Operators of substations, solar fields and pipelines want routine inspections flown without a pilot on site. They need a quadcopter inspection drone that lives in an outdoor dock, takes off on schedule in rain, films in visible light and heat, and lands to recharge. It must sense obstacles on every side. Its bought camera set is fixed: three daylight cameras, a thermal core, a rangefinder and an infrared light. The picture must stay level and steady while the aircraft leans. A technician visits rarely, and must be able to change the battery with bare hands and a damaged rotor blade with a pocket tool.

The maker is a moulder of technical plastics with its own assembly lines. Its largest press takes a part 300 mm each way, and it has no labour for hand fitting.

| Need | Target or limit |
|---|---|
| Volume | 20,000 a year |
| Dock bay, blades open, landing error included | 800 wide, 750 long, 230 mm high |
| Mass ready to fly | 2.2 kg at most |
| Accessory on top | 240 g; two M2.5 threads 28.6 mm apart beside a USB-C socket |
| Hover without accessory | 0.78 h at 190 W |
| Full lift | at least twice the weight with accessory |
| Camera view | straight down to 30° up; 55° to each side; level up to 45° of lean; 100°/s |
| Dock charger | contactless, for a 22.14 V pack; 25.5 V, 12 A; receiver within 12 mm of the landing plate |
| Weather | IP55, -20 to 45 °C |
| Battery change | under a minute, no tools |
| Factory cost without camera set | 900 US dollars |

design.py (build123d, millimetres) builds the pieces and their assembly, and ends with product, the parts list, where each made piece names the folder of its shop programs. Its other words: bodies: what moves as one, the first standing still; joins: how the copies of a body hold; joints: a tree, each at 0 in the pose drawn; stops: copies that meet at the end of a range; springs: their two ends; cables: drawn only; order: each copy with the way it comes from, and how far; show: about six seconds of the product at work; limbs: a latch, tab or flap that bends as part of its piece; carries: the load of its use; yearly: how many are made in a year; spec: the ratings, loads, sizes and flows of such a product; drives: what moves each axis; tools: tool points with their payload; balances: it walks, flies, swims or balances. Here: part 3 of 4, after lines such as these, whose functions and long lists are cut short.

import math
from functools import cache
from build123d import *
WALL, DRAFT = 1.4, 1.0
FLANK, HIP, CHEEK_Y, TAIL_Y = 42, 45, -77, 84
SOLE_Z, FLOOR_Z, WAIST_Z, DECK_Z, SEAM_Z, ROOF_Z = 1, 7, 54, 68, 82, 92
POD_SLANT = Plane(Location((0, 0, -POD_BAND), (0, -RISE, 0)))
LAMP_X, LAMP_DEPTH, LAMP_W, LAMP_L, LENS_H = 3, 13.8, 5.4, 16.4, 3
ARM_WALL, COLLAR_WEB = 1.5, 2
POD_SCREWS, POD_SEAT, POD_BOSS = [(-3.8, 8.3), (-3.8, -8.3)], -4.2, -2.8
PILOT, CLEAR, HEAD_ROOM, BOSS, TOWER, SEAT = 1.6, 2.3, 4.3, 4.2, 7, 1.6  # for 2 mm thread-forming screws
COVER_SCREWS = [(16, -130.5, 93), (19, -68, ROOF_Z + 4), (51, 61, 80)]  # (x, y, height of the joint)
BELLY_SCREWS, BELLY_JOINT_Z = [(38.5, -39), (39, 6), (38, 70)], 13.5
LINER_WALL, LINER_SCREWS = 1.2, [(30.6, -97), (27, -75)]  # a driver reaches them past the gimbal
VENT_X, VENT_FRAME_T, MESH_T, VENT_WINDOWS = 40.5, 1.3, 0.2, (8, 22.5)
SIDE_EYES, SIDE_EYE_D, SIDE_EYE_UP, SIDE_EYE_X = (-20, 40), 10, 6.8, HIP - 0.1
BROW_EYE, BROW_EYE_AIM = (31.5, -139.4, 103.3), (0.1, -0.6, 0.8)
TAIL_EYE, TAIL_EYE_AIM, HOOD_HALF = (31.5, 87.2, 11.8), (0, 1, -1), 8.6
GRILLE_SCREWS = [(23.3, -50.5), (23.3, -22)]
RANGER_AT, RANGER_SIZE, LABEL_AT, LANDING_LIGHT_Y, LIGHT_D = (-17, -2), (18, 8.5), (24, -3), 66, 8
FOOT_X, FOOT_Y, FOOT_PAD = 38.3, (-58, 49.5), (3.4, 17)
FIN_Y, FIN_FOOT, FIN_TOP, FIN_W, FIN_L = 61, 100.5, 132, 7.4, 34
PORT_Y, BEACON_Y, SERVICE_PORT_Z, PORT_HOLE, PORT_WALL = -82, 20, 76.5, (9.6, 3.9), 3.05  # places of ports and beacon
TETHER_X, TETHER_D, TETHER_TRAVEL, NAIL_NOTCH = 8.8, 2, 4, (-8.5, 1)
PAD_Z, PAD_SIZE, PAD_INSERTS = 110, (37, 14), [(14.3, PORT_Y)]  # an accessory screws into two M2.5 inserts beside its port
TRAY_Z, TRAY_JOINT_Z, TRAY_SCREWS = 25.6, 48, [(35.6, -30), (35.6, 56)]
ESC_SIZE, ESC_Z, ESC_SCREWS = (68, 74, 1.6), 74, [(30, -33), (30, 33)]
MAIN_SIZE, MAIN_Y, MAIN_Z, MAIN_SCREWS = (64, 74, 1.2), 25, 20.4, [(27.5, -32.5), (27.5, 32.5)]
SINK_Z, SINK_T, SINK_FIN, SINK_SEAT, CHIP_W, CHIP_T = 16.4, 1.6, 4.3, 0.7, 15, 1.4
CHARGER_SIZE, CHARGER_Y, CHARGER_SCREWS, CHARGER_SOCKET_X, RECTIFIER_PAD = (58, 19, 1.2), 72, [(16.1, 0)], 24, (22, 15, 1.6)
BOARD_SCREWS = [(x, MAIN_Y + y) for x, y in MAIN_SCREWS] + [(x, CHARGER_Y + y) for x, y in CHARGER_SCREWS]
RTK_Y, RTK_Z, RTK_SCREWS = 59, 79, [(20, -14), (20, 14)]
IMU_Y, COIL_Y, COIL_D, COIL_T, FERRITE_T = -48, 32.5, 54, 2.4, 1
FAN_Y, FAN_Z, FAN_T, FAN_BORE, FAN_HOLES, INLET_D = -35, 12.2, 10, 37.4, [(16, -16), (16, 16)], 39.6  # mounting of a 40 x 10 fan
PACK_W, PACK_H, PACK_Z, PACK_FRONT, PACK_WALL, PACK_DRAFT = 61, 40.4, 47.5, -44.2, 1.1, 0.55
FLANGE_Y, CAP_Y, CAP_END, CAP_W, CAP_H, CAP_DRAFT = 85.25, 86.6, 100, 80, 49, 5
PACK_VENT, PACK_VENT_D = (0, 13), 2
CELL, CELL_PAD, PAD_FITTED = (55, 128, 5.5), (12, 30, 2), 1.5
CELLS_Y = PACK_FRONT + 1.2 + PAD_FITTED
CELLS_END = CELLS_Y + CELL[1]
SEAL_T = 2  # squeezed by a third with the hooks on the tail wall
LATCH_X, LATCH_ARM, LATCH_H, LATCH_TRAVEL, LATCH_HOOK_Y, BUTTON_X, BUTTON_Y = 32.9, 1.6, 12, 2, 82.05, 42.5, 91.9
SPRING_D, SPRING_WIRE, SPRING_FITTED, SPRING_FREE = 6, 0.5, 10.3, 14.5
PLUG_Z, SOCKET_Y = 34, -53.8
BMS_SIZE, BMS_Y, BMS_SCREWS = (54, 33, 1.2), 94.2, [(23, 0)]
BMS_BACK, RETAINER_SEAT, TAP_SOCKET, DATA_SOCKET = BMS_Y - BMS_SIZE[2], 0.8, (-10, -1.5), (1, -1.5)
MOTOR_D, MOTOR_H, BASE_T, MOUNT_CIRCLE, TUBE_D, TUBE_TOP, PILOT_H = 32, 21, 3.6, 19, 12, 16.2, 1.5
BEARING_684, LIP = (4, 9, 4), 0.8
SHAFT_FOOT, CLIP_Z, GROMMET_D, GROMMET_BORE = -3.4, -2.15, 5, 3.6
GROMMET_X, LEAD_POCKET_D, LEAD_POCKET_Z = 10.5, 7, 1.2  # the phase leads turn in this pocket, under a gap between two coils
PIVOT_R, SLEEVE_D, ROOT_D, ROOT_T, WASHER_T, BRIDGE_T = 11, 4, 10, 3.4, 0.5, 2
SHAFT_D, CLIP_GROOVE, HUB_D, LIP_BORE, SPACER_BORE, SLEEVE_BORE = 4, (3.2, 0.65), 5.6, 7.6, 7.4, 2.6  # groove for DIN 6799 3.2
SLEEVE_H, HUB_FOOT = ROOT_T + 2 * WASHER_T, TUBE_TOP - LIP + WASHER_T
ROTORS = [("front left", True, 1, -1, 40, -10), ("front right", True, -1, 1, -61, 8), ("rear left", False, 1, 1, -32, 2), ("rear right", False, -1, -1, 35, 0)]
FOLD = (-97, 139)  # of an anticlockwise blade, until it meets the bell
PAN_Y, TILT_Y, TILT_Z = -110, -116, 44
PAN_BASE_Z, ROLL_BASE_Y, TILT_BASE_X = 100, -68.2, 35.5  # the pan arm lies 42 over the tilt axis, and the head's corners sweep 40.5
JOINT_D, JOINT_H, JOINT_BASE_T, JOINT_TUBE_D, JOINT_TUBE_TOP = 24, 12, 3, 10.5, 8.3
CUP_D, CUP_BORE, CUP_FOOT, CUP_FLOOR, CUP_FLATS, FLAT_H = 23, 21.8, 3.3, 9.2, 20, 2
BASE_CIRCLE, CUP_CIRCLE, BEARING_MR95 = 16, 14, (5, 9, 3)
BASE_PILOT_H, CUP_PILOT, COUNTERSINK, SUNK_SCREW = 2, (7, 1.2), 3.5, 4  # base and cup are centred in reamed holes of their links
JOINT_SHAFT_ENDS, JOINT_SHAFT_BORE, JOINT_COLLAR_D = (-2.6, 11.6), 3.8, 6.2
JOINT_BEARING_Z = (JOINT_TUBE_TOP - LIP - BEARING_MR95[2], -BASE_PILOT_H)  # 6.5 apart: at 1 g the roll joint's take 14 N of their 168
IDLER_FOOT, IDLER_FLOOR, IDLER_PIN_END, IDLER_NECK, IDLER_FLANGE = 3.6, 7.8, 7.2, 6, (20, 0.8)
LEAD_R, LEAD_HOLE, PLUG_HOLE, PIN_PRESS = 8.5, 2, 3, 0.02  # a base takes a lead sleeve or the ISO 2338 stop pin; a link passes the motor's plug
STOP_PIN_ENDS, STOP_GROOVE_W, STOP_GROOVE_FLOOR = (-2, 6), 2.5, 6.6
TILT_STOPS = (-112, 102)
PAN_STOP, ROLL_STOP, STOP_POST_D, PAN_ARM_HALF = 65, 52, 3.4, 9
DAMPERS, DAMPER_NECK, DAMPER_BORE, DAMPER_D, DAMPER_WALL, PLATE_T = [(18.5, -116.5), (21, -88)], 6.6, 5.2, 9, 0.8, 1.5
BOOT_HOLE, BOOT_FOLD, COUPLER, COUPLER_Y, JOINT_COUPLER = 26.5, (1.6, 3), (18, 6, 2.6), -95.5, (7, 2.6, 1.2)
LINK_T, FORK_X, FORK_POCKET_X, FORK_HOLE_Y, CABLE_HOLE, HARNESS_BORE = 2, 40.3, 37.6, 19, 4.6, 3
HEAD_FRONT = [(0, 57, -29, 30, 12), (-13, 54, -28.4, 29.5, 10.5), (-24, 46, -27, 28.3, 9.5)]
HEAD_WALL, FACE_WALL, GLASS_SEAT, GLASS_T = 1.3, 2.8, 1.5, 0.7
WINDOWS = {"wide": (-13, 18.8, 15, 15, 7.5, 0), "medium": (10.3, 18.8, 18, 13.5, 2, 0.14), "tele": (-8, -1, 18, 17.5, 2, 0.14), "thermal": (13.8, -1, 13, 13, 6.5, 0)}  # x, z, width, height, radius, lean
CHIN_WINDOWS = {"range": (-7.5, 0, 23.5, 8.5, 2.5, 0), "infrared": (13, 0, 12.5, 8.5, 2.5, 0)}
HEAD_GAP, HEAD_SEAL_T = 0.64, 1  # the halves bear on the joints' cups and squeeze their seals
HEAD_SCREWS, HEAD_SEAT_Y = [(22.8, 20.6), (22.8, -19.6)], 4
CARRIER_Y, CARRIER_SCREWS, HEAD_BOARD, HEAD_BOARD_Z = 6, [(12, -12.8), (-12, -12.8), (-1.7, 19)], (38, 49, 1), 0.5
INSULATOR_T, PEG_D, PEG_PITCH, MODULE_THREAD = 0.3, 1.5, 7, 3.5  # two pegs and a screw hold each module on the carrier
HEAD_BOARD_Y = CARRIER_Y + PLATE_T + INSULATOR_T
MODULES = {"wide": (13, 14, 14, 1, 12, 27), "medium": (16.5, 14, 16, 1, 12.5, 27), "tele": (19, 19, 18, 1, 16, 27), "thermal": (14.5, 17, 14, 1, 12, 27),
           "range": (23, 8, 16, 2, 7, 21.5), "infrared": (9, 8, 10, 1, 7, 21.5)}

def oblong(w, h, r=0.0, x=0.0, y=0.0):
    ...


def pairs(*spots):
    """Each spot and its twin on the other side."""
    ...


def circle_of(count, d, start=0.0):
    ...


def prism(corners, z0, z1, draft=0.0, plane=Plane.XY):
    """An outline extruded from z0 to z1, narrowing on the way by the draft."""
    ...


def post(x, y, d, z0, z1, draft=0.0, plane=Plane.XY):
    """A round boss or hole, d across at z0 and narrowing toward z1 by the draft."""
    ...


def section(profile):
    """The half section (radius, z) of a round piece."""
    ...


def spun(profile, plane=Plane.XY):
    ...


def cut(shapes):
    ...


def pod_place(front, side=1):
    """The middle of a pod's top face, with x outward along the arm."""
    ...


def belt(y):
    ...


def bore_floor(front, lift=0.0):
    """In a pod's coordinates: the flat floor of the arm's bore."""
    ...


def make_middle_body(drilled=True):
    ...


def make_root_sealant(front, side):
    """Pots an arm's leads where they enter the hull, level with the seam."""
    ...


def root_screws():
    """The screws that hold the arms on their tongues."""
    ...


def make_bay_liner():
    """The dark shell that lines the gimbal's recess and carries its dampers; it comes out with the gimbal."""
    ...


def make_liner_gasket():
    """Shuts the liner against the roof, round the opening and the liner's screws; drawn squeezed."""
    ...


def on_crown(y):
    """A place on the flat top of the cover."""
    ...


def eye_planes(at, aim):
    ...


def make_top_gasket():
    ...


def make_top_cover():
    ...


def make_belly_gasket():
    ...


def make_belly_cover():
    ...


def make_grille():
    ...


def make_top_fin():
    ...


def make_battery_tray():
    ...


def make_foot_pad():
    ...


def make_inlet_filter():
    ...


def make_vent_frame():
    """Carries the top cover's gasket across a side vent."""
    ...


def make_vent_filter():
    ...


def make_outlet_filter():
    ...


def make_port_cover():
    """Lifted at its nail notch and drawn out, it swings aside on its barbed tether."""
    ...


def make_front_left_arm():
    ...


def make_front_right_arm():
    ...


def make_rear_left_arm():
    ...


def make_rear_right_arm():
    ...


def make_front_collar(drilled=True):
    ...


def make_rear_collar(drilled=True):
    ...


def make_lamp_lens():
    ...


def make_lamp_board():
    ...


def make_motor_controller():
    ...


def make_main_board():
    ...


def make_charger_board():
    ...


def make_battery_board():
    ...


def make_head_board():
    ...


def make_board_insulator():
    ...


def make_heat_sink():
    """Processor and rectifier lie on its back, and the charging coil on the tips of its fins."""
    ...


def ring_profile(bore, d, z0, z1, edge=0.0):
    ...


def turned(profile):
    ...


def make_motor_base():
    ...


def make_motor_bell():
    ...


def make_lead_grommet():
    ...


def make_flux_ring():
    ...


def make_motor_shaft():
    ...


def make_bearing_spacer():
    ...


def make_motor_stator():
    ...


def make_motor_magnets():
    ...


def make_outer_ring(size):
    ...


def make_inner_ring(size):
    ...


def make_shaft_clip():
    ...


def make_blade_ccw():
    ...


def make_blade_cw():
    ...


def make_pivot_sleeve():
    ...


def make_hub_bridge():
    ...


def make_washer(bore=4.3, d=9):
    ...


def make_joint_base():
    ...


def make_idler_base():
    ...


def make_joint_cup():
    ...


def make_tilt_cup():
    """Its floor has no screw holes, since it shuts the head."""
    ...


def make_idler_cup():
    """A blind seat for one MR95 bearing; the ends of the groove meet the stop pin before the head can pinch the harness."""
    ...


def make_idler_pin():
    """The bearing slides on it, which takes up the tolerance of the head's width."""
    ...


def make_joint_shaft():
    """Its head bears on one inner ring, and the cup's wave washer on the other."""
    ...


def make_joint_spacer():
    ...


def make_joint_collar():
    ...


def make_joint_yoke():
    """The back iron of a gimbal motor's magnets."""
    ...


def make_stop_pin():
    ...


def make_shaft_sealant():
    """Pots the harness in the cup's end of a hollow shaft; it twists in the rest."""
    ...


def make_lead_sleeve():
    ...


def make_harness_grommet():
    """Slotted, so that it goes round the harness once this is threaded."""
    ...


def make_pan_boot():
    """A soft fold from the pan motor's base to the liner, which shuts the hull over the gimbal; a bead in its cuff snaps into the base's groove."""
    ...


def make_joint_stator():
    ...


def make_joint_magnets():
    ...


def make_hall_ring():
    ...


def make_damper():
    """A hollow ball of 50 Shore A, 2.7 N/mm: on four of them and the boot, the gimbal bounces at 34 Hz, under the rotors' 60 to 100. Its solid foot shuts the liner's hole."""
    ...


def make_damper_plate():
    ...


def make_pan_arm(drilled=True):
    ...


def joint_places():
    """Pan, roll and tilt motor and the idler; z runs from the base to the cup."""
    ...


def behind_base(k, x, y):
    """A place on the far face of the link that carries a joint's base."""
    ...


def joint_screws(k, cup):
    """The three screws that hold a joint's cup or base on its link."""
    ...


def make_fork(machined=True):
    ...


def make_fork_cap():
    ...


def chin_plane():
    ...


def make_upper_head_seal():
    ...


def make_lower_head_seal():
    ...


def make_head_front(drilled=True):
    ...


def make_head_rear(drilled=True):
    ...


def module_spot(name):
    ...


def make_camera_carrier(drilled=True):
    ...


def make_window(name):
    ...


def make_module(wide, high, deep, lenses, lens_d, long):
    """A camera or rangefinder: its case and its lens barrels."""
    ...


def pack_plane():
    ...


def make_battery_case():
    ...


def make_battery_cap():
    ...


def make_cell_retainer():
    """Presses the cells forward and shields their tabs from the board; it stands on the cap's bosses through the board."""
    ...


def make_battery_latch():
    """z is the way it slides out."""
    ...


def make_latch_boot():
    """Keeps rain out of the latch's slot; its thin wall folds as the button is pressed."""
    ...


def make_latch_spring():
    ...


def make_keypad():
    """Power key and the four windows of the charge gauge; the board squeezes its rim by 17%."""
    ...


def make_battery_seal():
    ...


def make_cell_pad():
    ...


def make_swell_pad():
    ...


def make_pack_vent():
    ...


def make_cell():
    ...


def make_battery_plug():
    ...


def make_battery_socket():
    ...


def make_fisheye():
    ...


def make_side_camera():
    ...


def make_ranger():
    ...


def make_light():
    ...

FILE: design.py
@cache
def make_usb_socket():
    with BuildPart() as socket:
        add([prism(oblong(9.2, 3.5, 1.7), 0, -7.5), prism(oblong(14, 7, 1), -PORT_WALL, -PORT_WALL - 1.6)])
        cut(prism(oblong(8.34, 2.56, 1.25), 0, -6.2))  # USB-C mouth
        add(prism(oblong(6.7, 0.7), -2.6, -6.2))
    return socket.part


def make_fan():
    with BuildPart() as fan:
        with BuildSketch():
            RectangleRounded(40, 40, 3)
            Circle(FAN_BORE / 2, mode=Mode.SUBTRACT)
            with Locations(*pairs(*FAN_HOLES)):
                Circle(3.5 / 2, mode=Mode.SUBTRACT)
        extrude(amount=FAN_T)
        add([post(0, 0, 21, 0.5, FAN_T), *[prism(oblong(10, 3.8, 0, 14), FAN_T - 2, FAN_T).rotate(Axis.Z, turn) for turn in (90, 210, 330)]])
        with Locations((0, 0, 4.5)), PolarLocations(13, 7):
            Box(9.5, 8, 0.7, rotation=(40, 0, 0))
    return fan.part


def make_charging_coil():
    with BuildPart() as coil:
        add([prism(oblong(COIL_D, COIL_D, 14), 0, -FERRITE_T), spun(ring_profile(18, COIL_D - 1, -FERRITE_T - COIL_T, -FERRITE_T))])
    return coil.part


def make_rtk_unit():
    with BuildPart() as unit:
        add([prism(oblong(46, 34, 2), 0, 1.6), prism(oblong(32, 32, 3), 1.6, 6), prism(oblong(25, 25, 2), 6, 10), post(2, 0, 2.5, 10, 10.6)])
        with Locations(*pairs(*RTK_SCREWS)):
            Hole(1.1)
    return unit.part


def block(wide, long, high, r=1.0):
    with BuildPart() as unit:
        with BuildSketch():
            RectangleRounded(wide, long, r)
        extrude(amount=high)
    return unit.part


def make_imu():
    return block(20, 16, 9)


def make_imu_pad():
    return block(20, 16, 2)


def make_processor():
    return block(CHIP_W, CHIP_W, CHIP_T, 0.3)


def make_thermal_pad():
    return block(CHIP_W, CHIP_W, 1.25)  # squeezed to 1


def make_rectifier_pad():
    return block(*RECTIFIER_PAD)  # the transistors squeeze it to 1.4


def make_joint_coupler():
    return block(*JOINT_COUPLER, 0.3)


def make_harness_coupler():
    return block(*COUPLER, 0.5)


def make_harness_sealant():
    """A bead pots the pan motor's lead where it enters the hull."""
    return turned([(LEAD_HOLE / 2, 0), (2.6, 0), (2.2, 1.6), (0, 1.6), (0, 1), (LEAD_HOLE / 2, 1)])


@cache
def make_insert():
    return turned(ring_profile(2.5, 3.5, -4, 0))


@cache
def make_arm_antenna():
    return block(36, 3.6, 0.8)


def make_fin_antenna():
    with BuildPart() as antenna:
        add([prism(oblong(2.3, 19.9, 0.5), -1, 3, DRAFT), prism(oblong(0.8, 18), 3, 28)])
    return antenna.part


@cache
def make_sunk_screw():
    """ISO 7046 M1.6 x 4; the top of its head lies on z = 0."""
    with BuildPart() as screw:
        revolve(section([(0, -SUNK_SCREW), (0.6, -SUNK_SCREW), (0.8, 0.2 - SUNK_SCREW), (0.8, 0.8 - COUNTERSINK / 2), (1.5, 1.5 - COUNTERSINK / 2), (1.5, 0), (0, 0)]), Axis.Z)
        with PolarLocations(0, 2, angular_range=180):
            Box(1.6, 0.4, 1.4, mode=Mode.SUBTRACT)
    return screw.part


@cache
def make_screw(name):
    """A standard screw; its head bears on z = 0."""
    kind, size = name.split()
    d, long = map(float, size.lstrip("M").split("x"))
    head, high = {"TAPPING": (1.9 * d, 0.83 * d), "ISO4762": ({1.6: 3, 2.5: 4.5}.get(d), d), "ISO7380": (4.7, 1.4)}[kind]
    point, tip = (0.8 * d, 0.1 * d) if kind == "TAPPING" else (0.12 * d, 0.38 * d)
    rim, top = {"TAPPING": (0.55, 0.68), "ISO4762": (0.9, 0.92), "ISO7380": (0.2, 0.5)}[kind]
    with BuildPart() as screw:
        revolve(section([(0, -long), (tip, -long), (d / 2, point - long), (d / 2, 0), (head / 2, 0), (head / 2, rim * high), (top * head / 2, high), (0, high)]), Axis.Z)
        with BuildSketch(Plane.XY.offset(high)):
            RegularPolygon(1 if d > 2 and kind == "ISO4762" else 0.75, 6, major_radius=False)
        extrude(amount=-0.55 * high, mode=Mode.SUBTRACT)
    return screw.part


# ---------------------------------------------------------------- Places
DOWN = Rot(180, 0, 0)
PODS = [pod_place(front, side) for _, front, side, *_ in ROTORS]
HUBS = [Location(pod.position, (0, 0, rotor[4])) for pod, rotor in zip(PODS, ROTORS)]
PIVOTS = [hub * Rot(0, 0, turn) * Pos(PIVOT_R, 0, MOTOR_H) for hub in HUBS for turn in (0, 180)]
BLADES = [(ROTORS[k // 2][3], pivot * Location((0, 0, SLEEVE_H / 2), (0, 0, ROTORS[k // 2][5] * (-1) ** k))) for k, pivot in enumerate(PIVOTS)]
LAMPS = [pod * POD_SLANT.location * Pos(LAMP_X, 0, -LAMP_DEPTH) for pod in PODS]
ANTENNAS = [pod * bore_floor(rotor[1]).location * Pos(-100 if rotor[1] else -80, 0, 0) for pod, rotor in zip(PODS, ROTORS)]
MOTOR_BEARINGS = [pod * Pos(0, 0, z) for pod in PODS for z in (TUBE_TOP - LIP - BEARING_684[2], -PILOT_H)]
JOINTS = joint_places()
JOINT_BEARINGS = [joint * Pos(0, 0, z) for joint in JOINTS[:3] for z in JOINT_BEARING_Z] + [JOINTS[3] * Pos(0, 0, IDLER_FOOT)]
FORK_GROMMETS = [behind_base(2, FORK_HOLE_Y, 0), JOINTS[2] * Pos(FORK_HOLE_Y, 0, 1)]
JOINT_COUPLERS = [Plane(*place).location for place in (((-13.5, PAN_Y + LEAD_R, PAN_BASE_Z + PLATE_T), (1, 0, 0), (0, 0, 1)), ((-4.2, ROLL_BASE_Y + LINK_T, TILT_Z + 12), (0, 0, -1), (0, 1, 0)),
                                                       ((FORK_POCKET_X, TILT_Y + 17.5, TILT_Z + 6.8), (0, -1, 0), (1, 0, 0)))]  # x points along their leads
VENTS = [Plane((side * VENT_X, 0, 0), (0, side, 0), (side, 0, 0)).location for side in (1, -1)]
HEAD, PACK, FORWARD = Pos(0, TILT_Y, TILT_Z), pack_plane().location, Plane.XZ.location
BEHIND_CARRIER = HEAD * Plane((0, HEAD_BOARD_Y, HEAD_BOARD_Z), (-1, 0, 0), (0, 1, 0)).location
PORTS = [Pos(0, PORT_Y, PAD_Z), Plane((0, TAIL_Y, SERVICE_PORT_Z), (1, 0, 0), (0, 1, 0)).location]
DECK_TOP, BELLY_TOP, ESC_TOP, MAIN_TOP = DECK_Z + WALL, FLOOR_Z + WALL, ESC_Z + ESC_SIZE[2], MAIN_Z + MAIN_SIZE[2]


def outward(side, x, y, z):
    return Plane((side * x, y, z), (0, 1, 0), (side, 0, 0)).location


def cell_pad_places():
    """Two on each end of the stack, one on each edge, and the swell pads on its faces."""
    x = CELL[0] / 2 - CELL_PAD[0] / 2 - 0.5
    ends = [Pos(side * x, 0, z) for z in (CELLS_Y - CELL_PAD[2], CELLS_END) for side in (1, -1)]
    edges = [Plane((side * CELL[0] / 2, 0, CELLS_END - 56), (0, 1, 0), (side, 0, 0)).location for side in (1, -1)]
    faces = [Plane((0, way * 3 * CELL[2], CELLS_END - 42), (1, 0, 0), (0, way, 0)).location for way in (1, -1)]
    return [PACK * place for place in ends + edges + faces]


def window_place(name):
    if name in WINDOWS:
        return HEAD * FORWARD * Pos(*WINDOWS[name][:2], -HEAD_FRONT[-1][0] - GLASS_SEAT)
    return HEAD * chin_plane().location * Pos(*CHIN_WINDOWS[name][:2], -GLASS_SEAT)


def module_place(name):
    return HEAD * FORWARD * Pos(*module_spot(name), -CARRIER_Y)


if __name__ == "__main__":
    assembly = Compound(children=[
        Location() * make_middle_body(),  # Middle body-1
        Location() * make_top_cover(),  # Top cover-1
        Location() * make_belly_cover(),  # Belly cover-1
        Location() * make_top_gasket(),  # Top gasket-1
        Location() * make_belly_gasket(),  # Belly gasket-1
        Location() * make_root_sealant(True, 1),  # Front left sealant-1
        Location() * make_root_sealant(True, -1),  # Front right sealant-1
        Location() * make_root_sealant(False, 1),  # Rear left sealant-1
        Location() * make_root_sealant(False, -1),  # Rear right sealant-1
        Location() * make_bay_liner(),  # Bay liner-1
        Location() * make_liner_gasket(),  # Liner gasket-1
        *[Pos(x, y, ROOF_Z - LINER_WALL) * DOWN * make_screw("TAPPING 2x6") for x, y in pairs(*LINER_SCREWS)],  # Liner screw
        Location() * make_grille(),  # Grille-1
        Location() * make_battery_tray(),  # Battery tray-1
        Pos(0, FIN_Y, FIN_FOOT) * make_top_fin(),  # Top fin-1
        Pos(0, FIN_Y, FIN_FOOT) * make_fin_antenna(),  # Fin antenna-1
        *[Pos(side * FOOT_X, y) * make_foot_pad() for y in FOOT_Y for side in (1, -1)],  # Foot pad
        Pos(0, FAN_Y, FLOOR_Z) * make_inlet_filter(),  # Inlet filter-1
        *[place * make_vent_frame() for place in VENTS],  # Vent frame
        *[place * Pos(0, 0, -MESH_T) * make_vent_filter() for place in VENTS],  # Vent filter
        *[Pos(x, y, PAD_Z) * make_insert() for x, y in pairs(*PAD_INSERTS)],  # Accessory insert
        Pos(0, 0, BELLY_TOP) * make_outlet_filter(),  # Outlet filter-1
        *[place * make_usb_socket() for place in PORTS],  # USB socket
        *[place * make_port_cover() for place in PORTS],  # Port cover
        *[plane.location * make_fisheye() for plane in eye_planes(BROW_EYE, BROW_EYE_AIM) + eye_planes(TAIL_EYE, TAIL_EYE_AIM)],  # Fisheye camera
        *[outward(side, SIDE_EYE_X, y, belt(y) + SIDE_EYE_UP) * make_side_camera() for y in SIDE_EYES for side in (1, -1)],  # Side camera
        Pos(*RANGER_AT, FLOOR_Z) * make_ranger(),  # Height sensor-1
        Pos(0, LANDING_LIGHT_Y, FLOOR_Z) * DOWN * make_light(),  # Landing light-1
        on_crown(BEACON_Y).location * make_light(),  # Beacon-1
        Pos(0, 0, ESC_Z) * make_motor_controller(),  # Motor controller-1
        Pos(0, MAIN_Y, MAIN_TOP) * DOWN * make_main_board(),  # Main board-1
        Pos(0, MAIN_Y, MAIN_Z) * DOWN * make_processor(),  # Processor-1
        Pos(0, MAIN_Y, SINK_Z + SINK_T) * make_thermal_pad(),  # Thermal pad-1
        Pos(0, CHARGER_Y, MAIN_TOP) * DOWN * make_charger_board(),  # Charger board-1
        Pos(0, CHARGER_Y, SINK_Z + SINK_T) * make_rectifier_pad(),  # Rectifier pad-1
        Pos(0, 0, SINK_Z) * make_heat_sink(),  # Heat sink-1
        Pos(0, FAN_Y, FAN_Z) * make_fan(),  # Fan-1
        Pos(0, COIL_Y, SINK_Z - SINK_FIN) * make_charging_coil(),  # Charging receiver-1
        Pos(0, RTK_Y, RTK_Z) * make_rtk_unit(),  # RTK receiver-1
        Pos(0, IMU_Y, DECK_TOP) * make_imu_pad(),  # IMU pad-1
        Pos(0, IMU_Y, DECK_TOP + 2) * make_imu(),  # IMU-1
        Pos(0, SOCKET_Y, PLUG_Z) * make_battery_socket(),  # Battery socket-1
        *[Pos(x, y, z - SEAT) * DOWN * make_screw("TAPPING 2x8") for x, y, z in pairs(*COVER_SCREWS)],  # Cover screw
        *[Pos(x, y, BELLY_JOINT_Z - SEAT) * DOWN * make_screw("TAPPING 2x8") for x, y in pairs(*BELLY_SCREWS)],  # Belly screw
        *[Pos(x, y, TRAY_JOINT_Z - SEAT) * DOWN * make_screw("TAPPING 2x8") for x, y in pairs(*TRAY_SCREWS)],  # Tray screw
        *[Pos(x, y, FLOOR_Z - 1) * DOWN * make_screw("TAPPING 2x6") for x, y in pairs(*GRILLE_SCREWS)],  # Grille screw
        *[Pos(x, y, ESC_TOP) * make_screw("TAPPING 2x6") for x, y in pairs(*ESC_SCREWS)],  # Controller screw
        *[Pos(x, RTK_Y + y, RTK_Z + 1.6) * make_screw("TAPPING 2x6") for x, y in pairs(*RTK_SCREWS)],  # Receiver screw
        *[Pos(x, y, PLUG_Z + 1) * make_screw("TAPPING 2x6") for x, y in pairs((16, SOCKET_Y))],  # Socket screw
        *[Pos(x, y, SINK_Z - SINK_SEAT) * DOWN * make_screw("TAPPING 2x10") for x, y in pairs(*BOARD_SCREWS)],  # Sink screw
        *[Pos(x, FAN_Y + y, FAN_Z + FAN_T) * make_screw("TAPPING 2.5x15") for x, y in pairs(*FAN_HOLES)],  # Fan screw
        PODS[0] * make_front_left_arm(),  # Front left arm-1
        PODS[1] * make_front_right_arm(),  # Front right arm-1
        PODS[2] * make_rear_left_arm(),  # Rear left arm-1
        PODS[3] * make_rear_right_arm(),  # Rear right arm-1
        *[place * make_screw("TAPPING 2x6") for place in root_screws()],  # Root screw
        *[pod * make_front_collar() for pod in PODS[:2]],  # Front collar
        *[pod * make_rear_collar() for pod in PODS[2:]],  # Rear collar
        *[pod * POD_SLANT.location * Pos(x, y, POD_SEAT) * DOWN * make_screw("TAPPING 2x6") for pod in PODS for x, y in POD_SCREWS],  # Pod screw
        *[place * make_lamp_lens() for place in LAMPS],  # Lamp lens
        *[place * Pos(0, 0, LENS_H + 0.8) * DOWN * make_lamp_board() for place in LAMPS],  # Lamp board
        *[place * make_arm_antenna() for place in ANTENNAS],  # Arm antenna
        *[pod * make_motor_base() for pod in PODS],  # Motor base
        *[pod * Rot(0, 0, 15) * make_motor_stator() for pod in PODS],  # Motor stator
        *[pod * make_bearing_spacer() for pod in PODS],  # Bearing spacer
        *[place * make_outer_ring(BEARING_684) for place in MOTOR_BEARINGS],  # Motor bearing outer
        *[place * make_inner_ring(BEARING_684) for place in MOTOR_BEARINGS],  # Motor bearing inner
        *[pod * Pos(x, y, -COLLAR_WEB) * DOWN * make_screw("ISO7380 M2.5x5") for pod in PODS for x, y in circle_of(3, MOUNT_CIRCLE, 60)],  # Motor screw
        *[pod * Pos(GROMMET_X, 0) * make_lead_grommet() for pod in PODS],  # Lead grommet
        *[hub * make_motor_bell() for hub in HUBS],  # Motor bell
        *[hub * make_flux_ring() for hub in HUBS],  # Flux ring
        *[hub * make_motor_magnets() for hub in HUBS],  # Motor magnets
        *[hub * make_motor_shaft() for hub in HUBS],  # Motor shaft
        *[pod * Pos(0, 0, CLIP_Z) * make_shaft_clip() for pod in PODS],  # Shaft clip
        *[pod * Pos(0, 0, HUB_FOOT - WASHER_T) * make_washer(SHAFT_D + 0.1, HUB_D) for pod in PODS],  # Motor preload washer
        *[pivot * make_pivot_sleeve() for pivot in PIVOTS],  # Pivot sleeve
        *[pivot * make_washer() for pivot in PIVOTS],  # Wave washer
        *[pivot * Pos(0, 0, SLEEVE_H - WASHER_T) * make_washer() for pivot in PIVOTS],  # Thrust washer
        *[place * make_blade_ccw() for hand, place in BLADES if hand > 0],  # Blade CCW
        *[place * make_blade_cw() for hand, place in BLADES if hand < 0],  # Blade CW
        *[hub * Pos(0, 0, MOTOR_H + SLEEVE_H) * make_hub_bridge() for hub in HUBS],  # Hub bridge
        *[pivot * Pos(0, 0, SLEEVE_H + BRIDGE_T) * make_screw("ISO7380 M2.5x10") for pivot in PIVOTS],  # Blade screw
        *[Pos(x, y) * make_damper() for x, y in pairs(*DAMPERS)],  # Damper
        Pos(0, 0, PAN_BASE_Z) * make_damper_plate(),  # Damper plate-1
        Pos(0, PAN_Y) * make_pan_boot(),  # Pan boot-1
        Pos(0, COUPLER_Y, PAN_BASE_Z + PLATE_T) * make_harness_coupler(),  # Harness coupler-1
        Pos(0, PAN_Y + LEAD_R, PAN_BASE_Z + PLATE_T) * make_harness_sealant(),  # Harness sealant-1
        *[place * make_harness_grommet() for place in FORK_GROMMETS],  # Harness grommet
        *[place * make_joint_coupler() for place in JOINT_COUPLERS],  # Joint coupler
        *[joint * Pos(0, 0, JOINT_SHAFT_ENDS[1]) * DOWN * make_shaft_sealant() for joint in JOINTS[:3]],  # Shaft sealant
        *[joint * Pos(LEAD_R, 0) * make_lead_sleeve() for joint in JOINTS[:3]],  # Lead sleeve
        Location() * make_pan_arm(),  # Pan arm-1
        HEAD * make_fork(),  # Fork-1
        *[outward(side, FORK_X, TILT_Y, TILT_Z) * make_fork_cap() for side in (1, -1)],  # Fork cap
        *[joint * make_joint_base() for joint in JOINTS[:3]],  # Joint base
        *[joint * make_joint_cup() for joint in JOINTS[:2]],  # Joint cup
        JOINTS[2] * make_tilt_cup(),  # Tilt cup-1
        *[joint * make_joint_shaft() for joint in JOINTS[:3]],  # Joint shaft
        *[joint * make_joint_spacer() for joint in JOINTS[:3]],  # Joint spacer
        *[joint * make_joint_collar() for joint in JOINTS[:3]],  # Joint collar
        *[joint * Pos(0, 0, CUP_FLOOR - WASHER_T) * make_washer(BEARING_MR95[0] + 0.1, 7) for joint in JOINTS[:3]],  # Joint preload washer
        *[joint * make_joint_yoke() for joint in JOINTS[:3]],  # Joint yoke
        JOINTS[3] * make_idler_base(),  # Idler base-1

        JOINTS[3] * make_idler_cup(),  # Idler cup-1
        JOINTS[3] * make_idler_pin(),  # Idler pin-1
        JOINTS[3] * Pos(LEAD_R, 0, STOP_PIN_ENDS[0]) * make_stop_pin(),  # Stop pin-1
        *[place * make_outer_ring(BEARING_MR95) for place in JOINT_BEARINGS],  # Joint bearing outer
        *[place * make_inner_ring(BEARING_MR95) for place in JOINT_BEARINGS],  # Joint bearing inner
        *[joint * make_joint_stator() for joint in JOINTS[:3]],  # Joint stator
        *[joint * make_joint_magnets() for joint in JOINTS[:3]],  # Joint magnets
        *[joint * make_hall_ring() for joint in JOINTS[:3]],  # Angle sensor
        *[place * make_screw("ISO4762 M1.6x4") for k in range(3) for place in joint_screws(k, False)],  # Base screw
        *[place * Pos(0, 0, IDLER_FLANGE[1]) * make_screw("ISO4762 M1.6x5") for place in joint_screws(3, False)],  # Idler screw
        *[place * make_sunk_screw() for k in range(2) for place in joint_screws(k, True)],  # Cup screw
        HEAD * make_head_front(),  # Head front-1
        HEAD * make_head_rear(),  # Head rear-1
        HEAD * FORWARD * Pos(0, 0, -HEAD_GAP / 2) * make_upper_head_seal(),  # Upper head seal-1
        HEAD * FORWARD * Pos(0, 0, -HEAD_GAP / 2) * make_lower_head_seal(),  # Lower head seal-1
        HEAD * FORWARD * Pos(0, 0, -CARRIER_Y - PLATE_T) * make_camera_carrier(),  # Camera carrier-1
        BEHIND_CARRIER * Pos(0, 0, -INSULATOR_T) * make_board_insulator(),  # Board insulator-1
        BEHIND_CARRIER * make_head_board(),  # Head board-1
        *[HEAD * FORWARD * Pos(x, z, -CARRIER_Y) * make_screw("ISO4762 M1.6x6") for x, z in CARRIER_SCREWS],  # Carrier screw
        *[HEAD * FORWARD * Pos(x, z, -HEAD_SEAT_Y) * DOWN * make_screw("ISO4762 M1.6x8") for x, z in pairs(*HEAD_SCREWS)],  # Head screw
        *[module_place(name) * Pos(0, 0, -PLATE_T) * DOWN * make_sunk_screw() for name in MODULES],  # Module screw
        module_place("wide") * make_module(*MODULES["wide"]),  # Wide camera-1
        module_place("medium") * make_module(*MODULES["medium"]),  # Medium camera-1
        module_place("tele") * make_module(*MODULES["tele"]),  # Tele camera-1
        module_place("thermal") * make_module(*MODULES["thermal"]),  # Thermal camera-1
        module_place("range") * make_module(*MODULES["range"]),  # Rangefinder-1
        module_place("infrared") * make_module(*MODULES["infrared"]),  # Infrared light-1
        window_place("wide") * make_window("wide"),  # Wide window-1
        window_place("medium") * make_window("medium"),  # Medium window-1
        window_place("tele") * make_window("tele"),  # Tele window-1
        window_place("thermal") * make_window("thermal"),  # Thermal window-1
        window_place("range") * make_window("range"),  # Range window-1
        window_place("infrared") * make_window("infrared"),  # Infrared window-1
        PACK * make_battery_case(),  # Battery case-1
        PACK * make_battery_cap(),  # Battery cap-1
        PACK * Pos(0, 0, FLANGE_Y - SEAL_T) * make_battery_seal(),  # Battery seal-1
        PACK * Pos(0, PACK_Z - PLUG_Z, PACK_FRONT) * make_battery_plug(),  # Battery plug-1
        *[place * make_cell_pad() for place in cell_pad_places()[:6]],  # Cell pad
        *[place * make_swell_pad() for place in cell_pad_places()[6:]],  # Swell pad
        PACK * Pos(*PACK_VENT, CAP_END - WALL) * DOWN * make_pack_vent(),  # Pack vent-1
        PACK * make_cell_retainer(),  # Cell retainer-1
        *[Pos(0, CELLS_Y, PACK_Z + (k - 2.5) * CELL[2]) * make_cell() for k in range(6)],  # Cell
        PACK * Pos(0, 0, BMS_BACK) * make_battery_board(),  # Battery board-1
        *[PACK * Pos(x, y, BMS_BACK - RETAINER_SEAT) * DOWN * make_screw("TAPPING 2x6") for x, y in pairs(*BMS_SCREWS)],  # Pack screw
        PACK * Pos(0, 0, CAP_END - WALL) * make_keypad(),  # Keypad-1
        *[outward(side, LATCH_X, 0, PACK_Z) * make_battery_latch() for side in (1, -1)],  # Battery latch
        *[outward(side, LATCH_X, 0, PACK_Z) * make_latch_boot() for side in (1, -1)],  # Latch boot
        *[outward(side, PACK_W / 2 + 0.22, BUTTON_Y, PACK_Z) * make_latch_spring() for side in (1, -1)],  # Latch spring
    ])


# ---------------------------------------------------------------- Product
def copies(name, count, set_number=1):
    """The copies of a piece that belong to one of several like sets."""
    return [f"{name}-{(set_number - 1) * count + k + 1}" for k in range(count)]


def xyz(v):
    return [round(c, 4) for c in Vector(v)]


def at(place, *point):
    return xyz((place * Pos(*point)).position)


def toward(place, *way):
    return xyz((place * Pos(*way)).position - place.position)


def put(names, way=None, travel=30):
    return {"put": [names] if isinstance(names, str) else names, **({"from": list(way), "travel": travel} if way else {})}


def made(name, material, finish):
    return {name: {"folder": name.lower().replace(" ", "_"), "material": material, "finish": finish}}


def bought(name, what, finish, grams=None, material=None):
    return {name: {"bought": what, "finish": finish, **({"grams": grams} if grams else {}), **({"material": material} if material else {})}}


UP, BELOW, AHEAD, BEHIND, LEFT, RIGHT = (0, 0, 1), (0, 0, -1), (0, -1, 0), (0, 1, 0), (1, 0, 0), (-1, 0, 0)
GREY, DARK, BLACK, GIMBAL_PAINT, ANODISED = "#b4b2ac plastic", "#5e5f5c plastic", "#1a1a1c plastic", "#5e5f5c paint", "black anodised"
ARMS = [f"{rotor[0].capitalize()} arm" for rotor in ROTORS]
COLLARS = copies("Front collar", 2) + copies("Rear collar", 2)
BLADE_NAMES = [f"Blade {'CCW' if hand > 0 else 'CW'}-{sum(h == hand for h, _ in BLADES[:k + 1])}" for k, (hand, _) in enumerate(BLADES)]
BLADE_BODIES = [f"{rotor[0]} blade {k}" for rotor in ROTORS for k in (1, 2)]
HEAD_MODULES = ["Wide camera-1", "Medium camera-1", "Tele camera-1", "Thermal camera-1", "Rangefinder-1", "Infrared light-1"]
HEAD_WINDOWS = [f"{name.capitalize()} window-1" for name in MODULES]
ROTOR_MOTOR = "frameless brushless outrunner motor 2611, 12 slots 14 poles, 350 KV, 22 V 250 W"
GIMBAL_MOTOR = "frameless brushless gimbal motor 1804, 12 slots 14 poles, 24 ohm, 12 V 6 W"

pieces = {}
for material, finish, names in (
        ("PA6-GF30", GREY, ["Middle body", "Front collar", "Rear collar"]),
        ("PPS-GF40", GREY, ARMS),
        ("PA6-GF30", "#38383a plastic", ["Blade CCW", "Blade CW", "Battery tray"]),
        ("PC-ABS", GREY, ["Top cover", "Belly cover", "Grille", "Top fin"]),
        ("PC-ABS V0", GREY, ["Battery case", "Battery cap", "Cell retainer"]),
        ("PC-ABS", DARK, ["Fork cap"]),
        ("PC-ABS", "#414240 plastic", ["Bay liner"]),
        ("PC-ABS", BLACK, ["Vent frame"]),
        ("fabric", "black fabric", ["Vent filter"]),  # laminated with an ePTFE membrane, which passes air and no water
        ("PA6-GF30", DARK, ["Battery latch"]),
        ("PC", "clear", ["Lamp lens"]),
        ("PET", BLACK, ["Board insulator"]),
        ("TPE", DARK, ["Port cover", "Latch boot"]),
        ("silicone", "dark grey rubber", ["Damper", "Keypad", "Lead grommet", "Pan boot"]),
        ("rubber EPDM", "grey rubber", ["Foot pad", "Harness grommet"]),
        ("foam", "black foam", ["Inlet filter", "Outlet filter"]),  # open-cell, water-repellent
        ("foam", "black foam", ["Upper head seal", "Lower head seal", "Cell pad", "IMU pad"]),  # closed-cell, self-adhesive
        ("foam", "black foam", ["Battery seal", "Swell pad"]),  # soft microcellular urethane, 25 kPa at a quarter: the seal takes about 25 N
        ("aluminium A380", GIMBAL_PAINT, ["Pan arm", "Fork", "Head front", "Head rear"]),
        ("aluminium A380", "black paint", ["Heat sink"]),
        ("aluminium 6061-T6", ANODISED, ["Motor base", "Motor bell"]),
        ("aluminium 6061-T6", "dark grey anodised", ["Joint base", "Joint cup", "Tilt cup", "Idler base", "Idler cup"]),
        ("aluminium 6061-T6", "aluminium", ["Bearing spacer", "Joint spacer", "Joint collar"]),
        ("aluminium 5052-H32", ANODISED, ["Hub bridge", "Damper plate", "Camera carrier"]),
        ("free-cutting steel 11SMnPb30", "blackened steel", ["Flux ring", "Joint yoke"]),
        ("stainless steel 303", "stainless steel", ["Motor shaft", "Joint shaft", "Idler pin", "Pivot sleeve"]),
        ("FR4", "black plastic", ["Motor controller", "Main board", "Head board", "Battery board", "Charger board", "Lamp board"])):
    for name in names:
        pieces |= made(name, material, finish)
# The machine screws have a locking patch; the thread-forming ones lock themselves
for size, names in (("TAPPING 2x6", ["Pack", "Grille", "Liner", "Controller", "Receiver", "Socket", "Root", "Pod"]), ("TAPPING 2x8", ["Cover", "Belly", "Tray"]), ("TAPPING 2x10", ["Sink"]), ("TAPPING 2.5x15", ["Fan"]),
                    ("ISO7380 M2.5x5", ["Motor"]), ("ISO7380 M2.5x10", ["Blade"]), ("ISO4762 M1.6x4", ["Base"]), ("ISO4762 M1.6x5", ["Idler"]), ("ISO7046 M1.6x4", ["Cup", "Module"]), ("ISO4762 M1.6x6", ["Carrier"]), ("ISO4762 M1.6x8", ["Head"])):
    for name in names:
        pieces |= bought(f"{name} screw", size, "blackened steel")
for name, (_, _, wide, high, *_) in {**WINDOWS, **CHIN_WINDOWS}.items():
    kind = "germanium" if name == "thermal" else "infrared filter" if name in CHIN_WINDOWS else "glass"
    pieces |= bought(f"{name.capitalize()} window", f"coated {kind} window {wide} x {high} x {GLASS_T}", "clear" if kind == "glass" else BLACK, material="glass")
for entry in (
        ("Motor stator", ROTOR_MOTOR, "copper", 30), ("Motor magnets", ROTOR_MOTOR, "nickel", 12),
        ("Joint stator", GIMBAL_MOTOR, "copper", 4.5), ("Joint magnets", GIMBAL_MOTOR, "nickel", 2.8),
        ("Motor bearing outer", "BEARING 684", "stainless steel"), ("Motor bearing inner", "BEARING 684", "stainless steel"),  # all bearings have MC5 play, 13 to 20 um, of which the seat takes 10 at -20 C
        ("Motor preload washer", "wave spring washer 4.1 x 5.6 x 0.1, free height 0.8, 10 N", "stainless steel", 0.01, "stainless spring steel 301"),
        ("Joint preload washer", "wave spring washer 5.1 x 7 x 0.12, free height 0.9, 15 N", "stainless steel", 0.02, "stainless spring steel 301"),
        ("Joint bearing outer", "stainless ball bearing MR95-2Z, 5 x 9 x 3", "stainless steel", 0.4), ("Joint bearing inner", "stainless ball bearing MR95-2Z, 5 x 9 x 3", "stainless steel", 0.2),
        ("Shaft clip", "DIN6799 3.2", "stainless steel"), ("Wave washer", "wave spring washer 4.3 x 9 x 0.12, free height 1, 8 N", "stainless steel", 0.05, "stainless spring steel 301"),
        ("Thrust washer", "PTFE washer 4.3 x 9 x 0.5", BLACK, 0.05, "PTFE"),
        ("Stop pin", "ISO2338 2x8", "stainless steel"), ("Accessory insert", "INSERT M2.5x4", "brass"),
        ("Lead sleeve", "polyimide sleeve 1.9 x 1.7 x 5.5", "#b8741a plastic", 0.01, "polyimide"), ("Harness coupler", "keyed 14-way micro-coax coupler, plugs 9 x 2.6 x 1, 1 A a way", BLACK, 0.5),
        ("Joint coupler", "keyed 7-way micro connector pair 7 x 2.6 x 1.2, 1 A a way", BLACK, 0.05),
        *((f"{name} sealant", "soft polyurethane sealant, one bead", "grey rubber", None, "polyurethane rubber") for name in ("Harness", "Shaft", *(rotor[0].capitalize() for rotor in ROTORS))),
        *((f"{name} gasket", "foamed-in-place polyurethane gasket, one bead", "#8c8b87 rubber", grams, "foam") for name, grams in (("Top", 0.3), ("Belly", 0.3), ("Liner", 0.1))),
        ("Pack vent", "self-adhesive vent membrane on polyester fleece, 7 x 0.3, bursts at 1 bar", "white plastic", 0.01, "PET"),
        ("Angle sensor", "linear Hall angle sensor pair on a flex ring, 3.3 V", "#b8741a plastic", 0.2),
        ("Wide camera", "camera module 48 MP, 24 mm equivalent, with 6 Gbit/s serialiser, 3.3 V", BLACK, 9), ("Medium camera", "camera module 48 MP, 70 mm equivalent, with 6 Gbit/s serialiser, 3.3 V", BLACK, 11),
        ("Tele camera", "camera module 48 MP, 168 mm equivalent, with 6 Gbit/s serialiser, 3.3 V", BLACK, 18), ("Thermal camera", "thermal camera core 640 x 512 with serialiser, 3.3 V", BLACK, 14),
        ("Rangefinder", "laser rangefinder module 1800 m, 3.3 V", BLACK, 8), ("Infrared light", "near-infrared illuminator module 3.3 V 1 W", BLACK, 3),
        ("Fisheye camera", "sealed fisheye vision camera module with serialiser, 3.3 V", BLACK, 2), ("Side camera", "sealed vision camera module 10 mm with serialiser, 3.3 V", BLACK, 2),
        ("Height sensor", "infrared time-of-flight sensor module, 3.3 V", "#33284a plastic", 2),
        ("Landing light", "sealed white LED module with driver, 5 V 1 W", "#e8d9a8 plastic", 1), ("Beacon", "sealed white strobe LED module with driver, 5 V 0.5 W", "#e8e8e0 plastic", 1),
        ("USB socket", "sealed USB-C receptacle with flange", "stainless steel", 1), ("Fan", "axial fan 40 x 40 x 10, 5 V 0.9 W, 11 m3/h, IP55", BLACK, 17),
        ("Processor", "vision, flight and radio processor with memory and regulators in one BGA 15 x 15, 5 V 5 W", BLACK, 1), ("Thermal pad", "thermal pad 15 x 15 x 1.25, 6 W/mK", "#58a8e0 rubber", 0.6, "silicone"),
        ("Charging receiver", "centre-tapped litz receiver coil 53 x 2.4 on a ferrite plate 54 x 54 x 1, with thermistor, 14 A", "copper", 34),
        ("Rectifier pad", "thermal pad 22 x 15 x 1.6, 6 W/mK", "#58a8e0 rubber", 1.2, "silicone"),
        ("RTK receiver", "RTK GNSS receiver module with patch antenna and compass, 5 V", "#d9b9a0 plastic", 38), ("IMU", "inertial measurement module with barometer, 5 V", "#30343a plastic", 12),
        ("Arm antenna", "dipole antenna 2.4 and 5.8 GHz, 36 x 3.6", BLACK, 0.4), ("Fin antenna", "blade antenna 2.4 and 5.8 GHz, 18 x 28", BLACK, 1),
        ("Cell", "lithium-ion pouch cell 5555128, 3.69 V 6768 mAh, with thermistor", "aluminium", 92),
        ("Battery plug", "sealed and keyed six-way blade battery connector, female, 40 A", BLACK, 3), ("Battery socket", "sealed and keyed six-way blade battery connector, male, 40 A", BLACK, 4)):
    pieces |= bought(*entry)
pieces |= made("Latch spring", "stainless steel 304", "stainless steel")
pieces["Shaft clip"]["flexible"] = True
for names, male, start, end in ((["Cup screw", "Module screw"], True, -1, -SUNK_SCREW), ([module[:-2] for module in HEAD_MODULES], False, 0, MODULE_THREAD)):
    for name in names:
        pieces[name]["threads"] = [{"male": male, "d": 1.6, "pitch": 0.35, "from": [0, 0, start], "to": [0, 0, end]}]


def fixed_half(n):
    return [f"{piece}-{n}" for piece in ("Joint base", "Joint spacer", "Joint stator", "Angle sensor", "Lead sleeve", "Joint coupler")] + copies("Joint bearing outer", 2, n) + copies("Base screw", 3, n)


def moving_half(n):
    return [CUPS[n - 1], f"Shaft sealant-{n}", *(f"Joint {piece}-{n}" for piece in ("shaft", "collar", "preload washer", "yoke", "magnets")), *copies("Joint bearing inner", 2, n)] + copies("Cup screw", 3, n) * (n < 3)


GROMMETS, HEAD_SEALS, CELL_PADS = copies("Harness grommet", 2), ["Upper head seal-1", "Lower head seal-1"], copies("Cell pad", 6) + copies("Swell pad", 2)
CUPS, IDLER_BEARING, ROOT_SEALANTS = [*copies("Joint cup", 2), "Tilt cup-1"], ["Joint bearing outer-7", "Joint bearing inner-7"], [f"{rotor[0].capitalize()} sealant-1" for rotor in ROTORS]
bodies = {
    "airframe": ["Middle body-1"],
    "pan arm": ["Pan arm-1", *moving_half(1), *fixed_half(2)],
    "fork": ["Fork-1", *GROMMETS, *copies("Fork cap", 2), *moving_half(2), *fixed_half(3), "Idler base-1", "Idler pin-1", "Stop pin-1", *copies("Idler screw", 3), IDLER_BEARING[1]],
    "head": ["Head front-1", "Head rear-1", *HEAD_SEALS, "Camera carrier-1", "Head board-1", "Board insulator-1", *HEAD_MODULES, *HEAD_WINDOWS, *copies("Carrier screw", 3), *copies("Head screw", 4),
             *copies("Module screw", 6), *moving_half(3), "Idler cup-1", IDLER_BEARING[0]],
    "battery": ["Battery case-1", "Battery cap-1", "Battery seal-1", "Battery plug-1", "Battery board-1", "Keypad-1", "Cell retainer-1", "Pack vent-1", *copies("Cell", 6), *CELL_PADS, *copies("Pack screw", 2), *copies("Latch spring", 2), *copies("Latch boot", 2)],
    "left latch": ["Battery latch-1"],
    "right latch": ["Battery latch-2"],
}
joints = [
    {"name": "pan", "type": "hinge", "on": "airframe", "moves": "pan arm", "at": [0, PAN_Y, PAN_BASE_Z - 5], "axis": UP, "range": [-PAN_STOP, PAN_STOP]},
    {"name": "gimbal roll", "type": "hinge", "on": "pan arm", "moves": "fork", "at": [0, ROLL_BASE_Y - 5, TILT_Z], "axis": BEHIND, "range": [-ROLL_STOP, ROLL_STOP]},
    {"name": "tilt", "type": "hinge", "on": "fork", "moves": "head", "at": [0, TILT_Y, TILT_Z], "axis": RIGHT, "range": TILT_STOPS},
    {"name": "battery", "type": "slide", "on": "airframe", "moves": "battery", "at": [0, 20, PACK_Z], "axis": BEHIND, "range": [0, 140], "comes_out": True,
     "after": {"left latch": LATCH_TRAVEL, "right latch": LATCH_TRAVEL}, "holds_by": ["Battery latch-1", "Middle body-1"]},
]
drives = [{"joint": joint, "by": [f"Joint stator-{n}", f"Joint magnets-{n}"], "rated": 0.015, "peak": 0.025, "speed": 100} for n, joint in enumerate(("pan", "gimbal roll", "tilt"), 1)]
joins = [[a, b, how] for how, b, names in (
    ("glue", "Top cover-1", ["Top gasket-1", "Top fin-1", "Fin antenna-1", "USB socket-1", "Beacon-1", *copies("Fisheye camera", 2)]),
    ("glue", "Belly cover-1", [*copies("Foot pad", 4), "Outlet filter-1", "Height sensor-1", "Landing light-1", "Belly gasket-1", *copies("Fisheye camera", 2, 2)]),
    ("glue", "Middle body-1", [*copies("Side camera", 4), *copies("Vent frame", 2), *ROOT_SEALANTS, "USB socket-2", "IMU pad-1"]),
    *(("glue", f"Vent frame-{n}", [f"Vent filter-{n}"]) for n in (1, 2)),
    ("press", "Top cover-1", copies("Accessory insert", 2)),  # knurled and set hot
    ("glue", "Grille-1", ["Inlet filter-1"]),  # by its self-adhesive rim, so it comes off with the grille
    ("glue", "IMU pad-1", ["IMU-1"]), ("glue", "Heat sink-1", ["Thermal pad-1", "Rectifier pad-1", "Charging receiver-1"]), ("solder", "Main board-1", ["Processor-1"]),
    ("glue", "Bay liner-1", ["Liner gasket-1"]), ("snap", "Bay liner-1", [*copies("Damper", 4), "Pan boot-1"]), ("snap", "Damper plate-1", copies("Damper", 4)),
    ("glue", "Damper plate-1", ["Joint coupler-1", "Harness coupler-1", "Harness sealant-1"]), ("glue", "Pan arm-1", ["Joint coupler-2"]), ("glue", "Fork-1", [*GROMMETS, "Joint coupler-3"]),
    *(("glue", f"Joint shaft-{n}", [f"Shaft sealant-{n}"]) for n in (1, 2, 3)),
    ("glue", "Fork-1", copies("Fork cap", 2)),  # a peelable sealant
    ("press", "Idler base-1", ["Stop pin-1"]), ("press", "Idler cup-1", IDLER_BEARING[:1]),
    ("clamp", "Head rear-1", ["Tilt cup-1", "Idler cup-1"]), ("clamp", "Head front-1", ["Tilt cup-1", "Idler cup-1"]),
    ("glue", "Head rear-1", HEAD_SEALS), ("glue", "Head front-1", HEAD_WINDOWS),
    *(("glue", f"Cell-{n}", [f"Cell-{n + 1}"]) for n in range(1, 6)),
    ("glue", "Cell-3", CELL_PADS[:6]), ("glue", "Cell-1", CELL_PADS[6:7]), ("glue", "Cell-6", CELL_PADS[7:]),
    ("glue", "Battery case-1", ["Battery seal-1", "Battery plug-1"]), ("glue", "Battery cap-1", [*copies("Latch boot", 2), "Pack vent-1"]),
    ("weld", "Battery case-1", ["Battery cap-1"]),  # ultrasonic, drawn with its energy directors melted down
) for a in names]
stops = [{"joint": joint["name"], "at": end, "between": pair} for joint, pair in zip(joints, (["Pan arm-1", "Bay liner-1"], ["Fork-1", "Pan arm-1"], ["Idler cup-1", "Stop pin-1"])) for end in joint["range"]]
springs, order = [], []

for n, (name, side) in enumerate((("left latch", 1), ("right latch", -1)), 1):
    joints.append({"name": name, "type": "slide", "on": "battery", "moves": name, "at": [side * 38, BUTTON_Y, PACK_Z], "axis": [-side, 0, 0], "range": [0, LATCH_TRAVEL]})
    stops += [{"joint": name, "at": end, "between": [f"Battery latch-{n}", "Battery case-1"]} for end in (0, LATCH_TRAVEL)]
    seat = outward(side, PACK_W / 2 + 0.22, BUTTON_Y, PACK_Z)
    springs.append({"copy": f"Latch spring-{n}", "from": ["battery", at(seat, 0, 0, 0)], "to": [name, at(seat, 0, 0, SPRING_FITTED)]})

for n, (name, place, wall) in enumerate(zip(("accessory cover", "service cover"), PORTS, ("Top cover-1", "Middle body-1")), 1):
    bodies[name] = [f"Port cover-{n}"]
    joints.append({"name": name, "type": "slide", "on": "airframe", "moves": name, "at": at(place, 0, 0, -1), "axis": toward(place, 0, 0, 1), "range": [0, TETHER_TRAVEL], "holds_by": [f"Port cover-{n}", f"USB socket-{n}"]})
    stops += [{"joint": name, "at": end, "between": [f"Port cover-{n}", wall]} for end in (0, TETHER_TRAVEL)]

# The four rotors, each built up on its arm. One lifts 4.5 N at 3600 rpm and 3 A, and 12.7 N at 6000 rpm, 0.22 N m and 8 A
for n, ((name, front, side, hand, *_), place) in enumerate(zip(ROTORS, PODS), 1):
    rotor, outer, inner = f"{name} rotor", copies("Motor bearing outer", 2, n), copies("Motor bearing inner", 2, n)
    bodies[rotor] = [f"{piece}-{n}" for piece in ("Motor bell", "Flux ring", "Motor magnets", "Motor shaft", "Shaft clip", "Motor preload washer", "Hub bridge")] + inner
    bodies[rotor] += [copy for piece in ("Pivot sleeve", "Wave washer", "Thrust washer", "Blade screw") for copy in copies(piece, 2, n)]
    joints.append({"name": rotor, "type": "hinge", "on": "airframe", "moves": rotor, "at": at(place, 0, 0, 8), "axis": [0, 0, hand]})
    drives.append({"joint": rotor, "by": [f"Motor stator-{n}", f"Motor magnets-{n}"], "rated": 0.12, "peak": 0.3, "speed": 36000})
    for k in (2 * n - 2, 2 * n - 1):
        bodies[BLADE_BODIES[k]] = [BLADE_NAMES[k]]
        folded = ROTORS[n - 1][5] * (-1) ** k
        joints.append({"name": BLADE_BODIES[k], "type": "hinge", "on": rotor, "moves": BLADE_BODIES[k], "at": at(BLADES[k][1], 0, 0, 0), "axis": UP, "range": sorted(hand * end - folded for end in FOLD), "holds_by": [f"Wave washer-{k + 1}", BLADE_NAMES[k]]})
    joins += [[ring, f"Motor base-{n}", "press"] for ring in outer]
    joins += [[f"Motor stator-{n}", f"Motor base-{n}", "glue"], [f"Motor magnets-{n}", f"Flux ring-{n}", "glue"], [f"Flux ring-{n}", f"Motor bell-{n}", "press"], [f"Motor shaft-{n}", f"Motor bell-{n}", "press"]]
    joins += [[f"Lamp lens-{n}", f"{ARMS[n - 1]}-1", "glue"], [f"Lamp board-{n}", f"Lamp lens-{n}", "glue"], [f"Arm antenna-{n}", f"{ARMS[n - 1]}-1", "glue"], [f"Lead grommet-{n}", f"Motor base-{n}", "snap"]]
    askew = place * POD_SLANT.location
    order += [
        {"group": f"bell {n}", "steps": [put(f"Motor bell-{n}"), put(f"Motor shaft-{n}", BELOW), put(f"Flux ring-{n}", BELOW), put(f"Motor magnets-{n}", BELOW)]},
        {"group": f"motor {n}", "steps": [put(f"Motor base-{n}"), put([outer[0], inner[0]], BELOW), put(f"Bearing spacer-{n}", BELOW), put([outer[1], inner[1]], BELOW), put([f"Motor stator-{n}", f"Motor preload washer-{n}"], UP), put(f"@bell {n}", UP),
                                          put(f"Shaft clip-{n}", toward(place, -1, 0, 0)), put(COLLARS[n - 1], BELOW), put(copies("Motor screw", 3, n), BELOW), put(f"Lead grommet-{n}", BELOW)]},
        {"group": f"lamp {n}", "steps": [put(f"Lamp lens-{n}"), put(f"Lamp board-{n}", toward(askew, 0, 0, 1))]},
        {"group": f"arm {n}", "steps": [put(f"{ARMS[n - 1]}-1"), put(f"Arm antenna-{n}", toward(askew, -1, 0, 0), 150), put(f"@lamp {n}", toward(askew, 0, 0, -1)), put(f"@motor {n}", UP), put(copies("Pod screw", 2, n), toward(askew, 0, 0, -1))]},
    ]

# The gimbal's three motors. Each shaft is pressed into its cup by its head, so only the wave washer's force passes through the balls
for n, (place, cup) in enumerate(zip(JOINTS, CUPS), 1):
    outer, inner, cupward, baseward = copies("Joint bearing outer", 2, n), copies("Joint bearing inner", 2, n), toward(place, 0, 0, 1), toward(place, 0, 0, -1)
    joins += [[ring, f"Joint base-{n}", "press"] for ring in outer] + [[f"Joint shaft-{n}", cup, "press"], [f"Joint yoke-{n}", cup, "glue"], [f"Joint magnets-{n}", f"Joint yoke-{n}", "glue"]]
    joins += [[f"{piece}-{n}", f"Joint base-{n}", "glue"] for piece in ("Joint stator", "Angle sensor", "Lead sleeve")]
    order += [
        {"group": f"cup {n}", "steps": [put(cup), *[put(f"Joint {piece}-{n}", baseward) for piece in ("yoke", "magnets")]]},
        {"group": f"joint {n}", "steps": [put(f"Joint base-{n}"), put([outer[0], inner[0]], baseward), put(f"Joint spacer-{n}", baseward), put([outer[1], inner[1]], baseward), put([f"Joint shaft-{n}", f"Lead sleeve-{n}"], baseward),
                                          *[put(f"{piece}-{n}", cupward) for piece in ("Angle sensor", "Joint stator", "Joint collar", "Joint preload washer")], put(f"@cup {n}", cupward)]},
    ]

order += [
    {"group": "face", "steps": [put("Head front-1"), put(HEAD_WINDOWS, AHEAD)]},
    {"group": "idler", "steps": [put("Idler cup-1"), put(IDLER_BEARING, RIGHT)]},
    {"group": "cameras", "steps": [put("Camera carrier-1"), put(HEAD_MODULES, AHEAD), put(copies("Module screw", 6), BEHIND), put("Board insulator-1", BEHIND), put("Head board-1", BEHIND)]},  # plugged up in the open
    {"group": "camera head", "steps": [put("Head rear-1"), put("@cameras", AHEAD, 40), put(copies("Carrier screw", 3), AHEAD), put("@joint 3", AHEAD, 50), {"put": ["Shaft sealant-3"], "in_place": "poured"},
                                       put("@idler", AHEAD, 50), put(HEAD_SEALS, AHEAD, 40), put("@face", AHEAD, 40), put(copies("Head screw", 4), BEHIND, 40)]},
    {"group": "pan link", "steps": [put("Pan arm-1"), put("@joint 1", UP), put(copies("Cup screw", 3, 1), BELOW, 70)]},
    # The head enters the fork off centre and is pushed onto its motor's pilot; the idler's base fills the gap that this opens
    {"group": "gimbal", "steps": [put("Fork-1"), put("@joint 2", BEHIND), put(copies("Cup screw", 3, 2), AHEAD, 60), put("@pan link", BEHIND, 80), put([*copies("Base screw", 3, 2), "Joint coupler-2"], BEHIND),
                                  put(GROMMETS[0], LEFT), {"put": GROMMETS[1:], "path": [[-3, 0, 0], [0, 0, 30]]}, {"put": ["@camera head"], "path": [[-JOINT_BASE_T, 0, 0], [0, -60, 0]]},
                                  put([*copies("Base screw", 3, 3), "Joint coupler-3"], LEFT), put("Idler base-1", AHEAD, 40), put("Stop pin-1", RIGHT), put("Idler pin-1", RIGHT), put(copies("Idler screw", 3), RIGHT),
                                  {"put": copies("Shaft sealant", 2), "in_place": "poured"}, put("Fork cap-1", LEFT), put("Fork cap-2", RIGHT)]},
    {"group": "gimbal module", "steps": [put("Bay liner-1"), put("Liner gasket-1", UP), put([*copies("Damper", 4), "Pan boot-1"], UP), put("Damper plate-1", UP), put("@gimbal", BELOW, 110),
                                         put([*copies("Base screw", 3, 1), "Joint coupler-1", "Harness coupler-1"], UP), put("Harness sealant-1", UP)]},
    {"group": "cooler", "steps": [put("Heat sink-1"), put(["Thermal pad-1", "Rectifier pad-1"], UP), put("Charging receiver-1", BELOW)]},
    {"group": "tray", "steps": [put("Battery tray-1"), put("Battery socket-1", UP), put(copies("Socket screw", 2), UP), put(["Main board-1", "Charger board-1"], BELOW), put("Processor-1", BELOW), put("@cooler", BELOW),
                                put(copies("Sink screw", 6), BELOW)]},
    *[{"group": f"vent {n}", "steps": [put(f"Vent frame-{n}"), put(f"Vent filter-{n}", way)]} for n, way in ((1, RIGHT), (2, LEFT))],
    {"group": "top", "steps": [put("Top cover-1"), *[put(f"Fisheye camera-{n}", aim) for n, aim in enumerate(pairs(BROW_EYE_AIM), 1)], put(copies("Accessory insert", 2), UP), put("USB socket-1", BELOW, 40),
                               put("Beacon-1", xyz(-on_crown(BEACON_Y).z_dir), 40), put("Fin antenna-1", BELOW, 60), put("Top fin-1", UP, 40), put("Port cover-1", UP), put("Top gasket-1", BELOW)]},
    {"group": "intake", "steps": [put("Grille-1"), put("Inlet filter-1", UP)]},
    {"group": "belly", "steps": [put("Belly cover-1"), put("@intake", BELOW), put(copies("Grille screw", 4) + copies("Foot pad", 4), BELOW), *[put(f"Fisheye camera-{n}", aim) for n, aim in enumerate(pairs(TAIL_EYE_AIM), 3)],
                                 put(["Outlet filter-1", "Height sensor-1", "Landing light-1", "Belly gasket-1"], UP), put("Fan-1", UP), put(copies("Fan screw", 4), UP)]},
    {"group": "cells", "steps": [put("Cell-1"), *[put(cell, UP) for cell in copies("Cell", 6)[1:]], *[put(pad, toward(place, 0, 0, 1 if k > 1 else -1)) for k, (pad, place) in enumerate(zip(CELL_PADS, cell_pad_places()))]]},
    {"group": "pack cap", "steps": [put("Battery cap-1"), put(["Keypad-1", "Pack vent-1"], AHEAD), put("Battery board-1", AHEAD), put("Cell retainer-1", AHEAD), put(copies("Pack screw", 2), AHEAD)]},
    {"group": "latch 1", "steps": [put("Battery latch-1"), put("Latch spring-1", RIGHT)]},
    {"group": "latch 2", "steps": [put("Battery latch-2"), put("Latch spring-2", LEFT)]},
    {"group": "pack", "steps": [put("Battery case-1"), put("Battery plug-1", AHEAD), put("@cells", BEHIND, 150), *[{"put": [f"@latch {n}"], "path": [[-1.8 * side, 0, 0], [0, 30, 0]]} for n, side in ((1, 1), (2, -1))],
                                put("@pack cap", BEHIND), put("Latch boot-1", LEFT), put("Latch boot-2", RIGHT), put("Battery seal-1", AHEAD, 150)]},
    put("Middle body-1"),
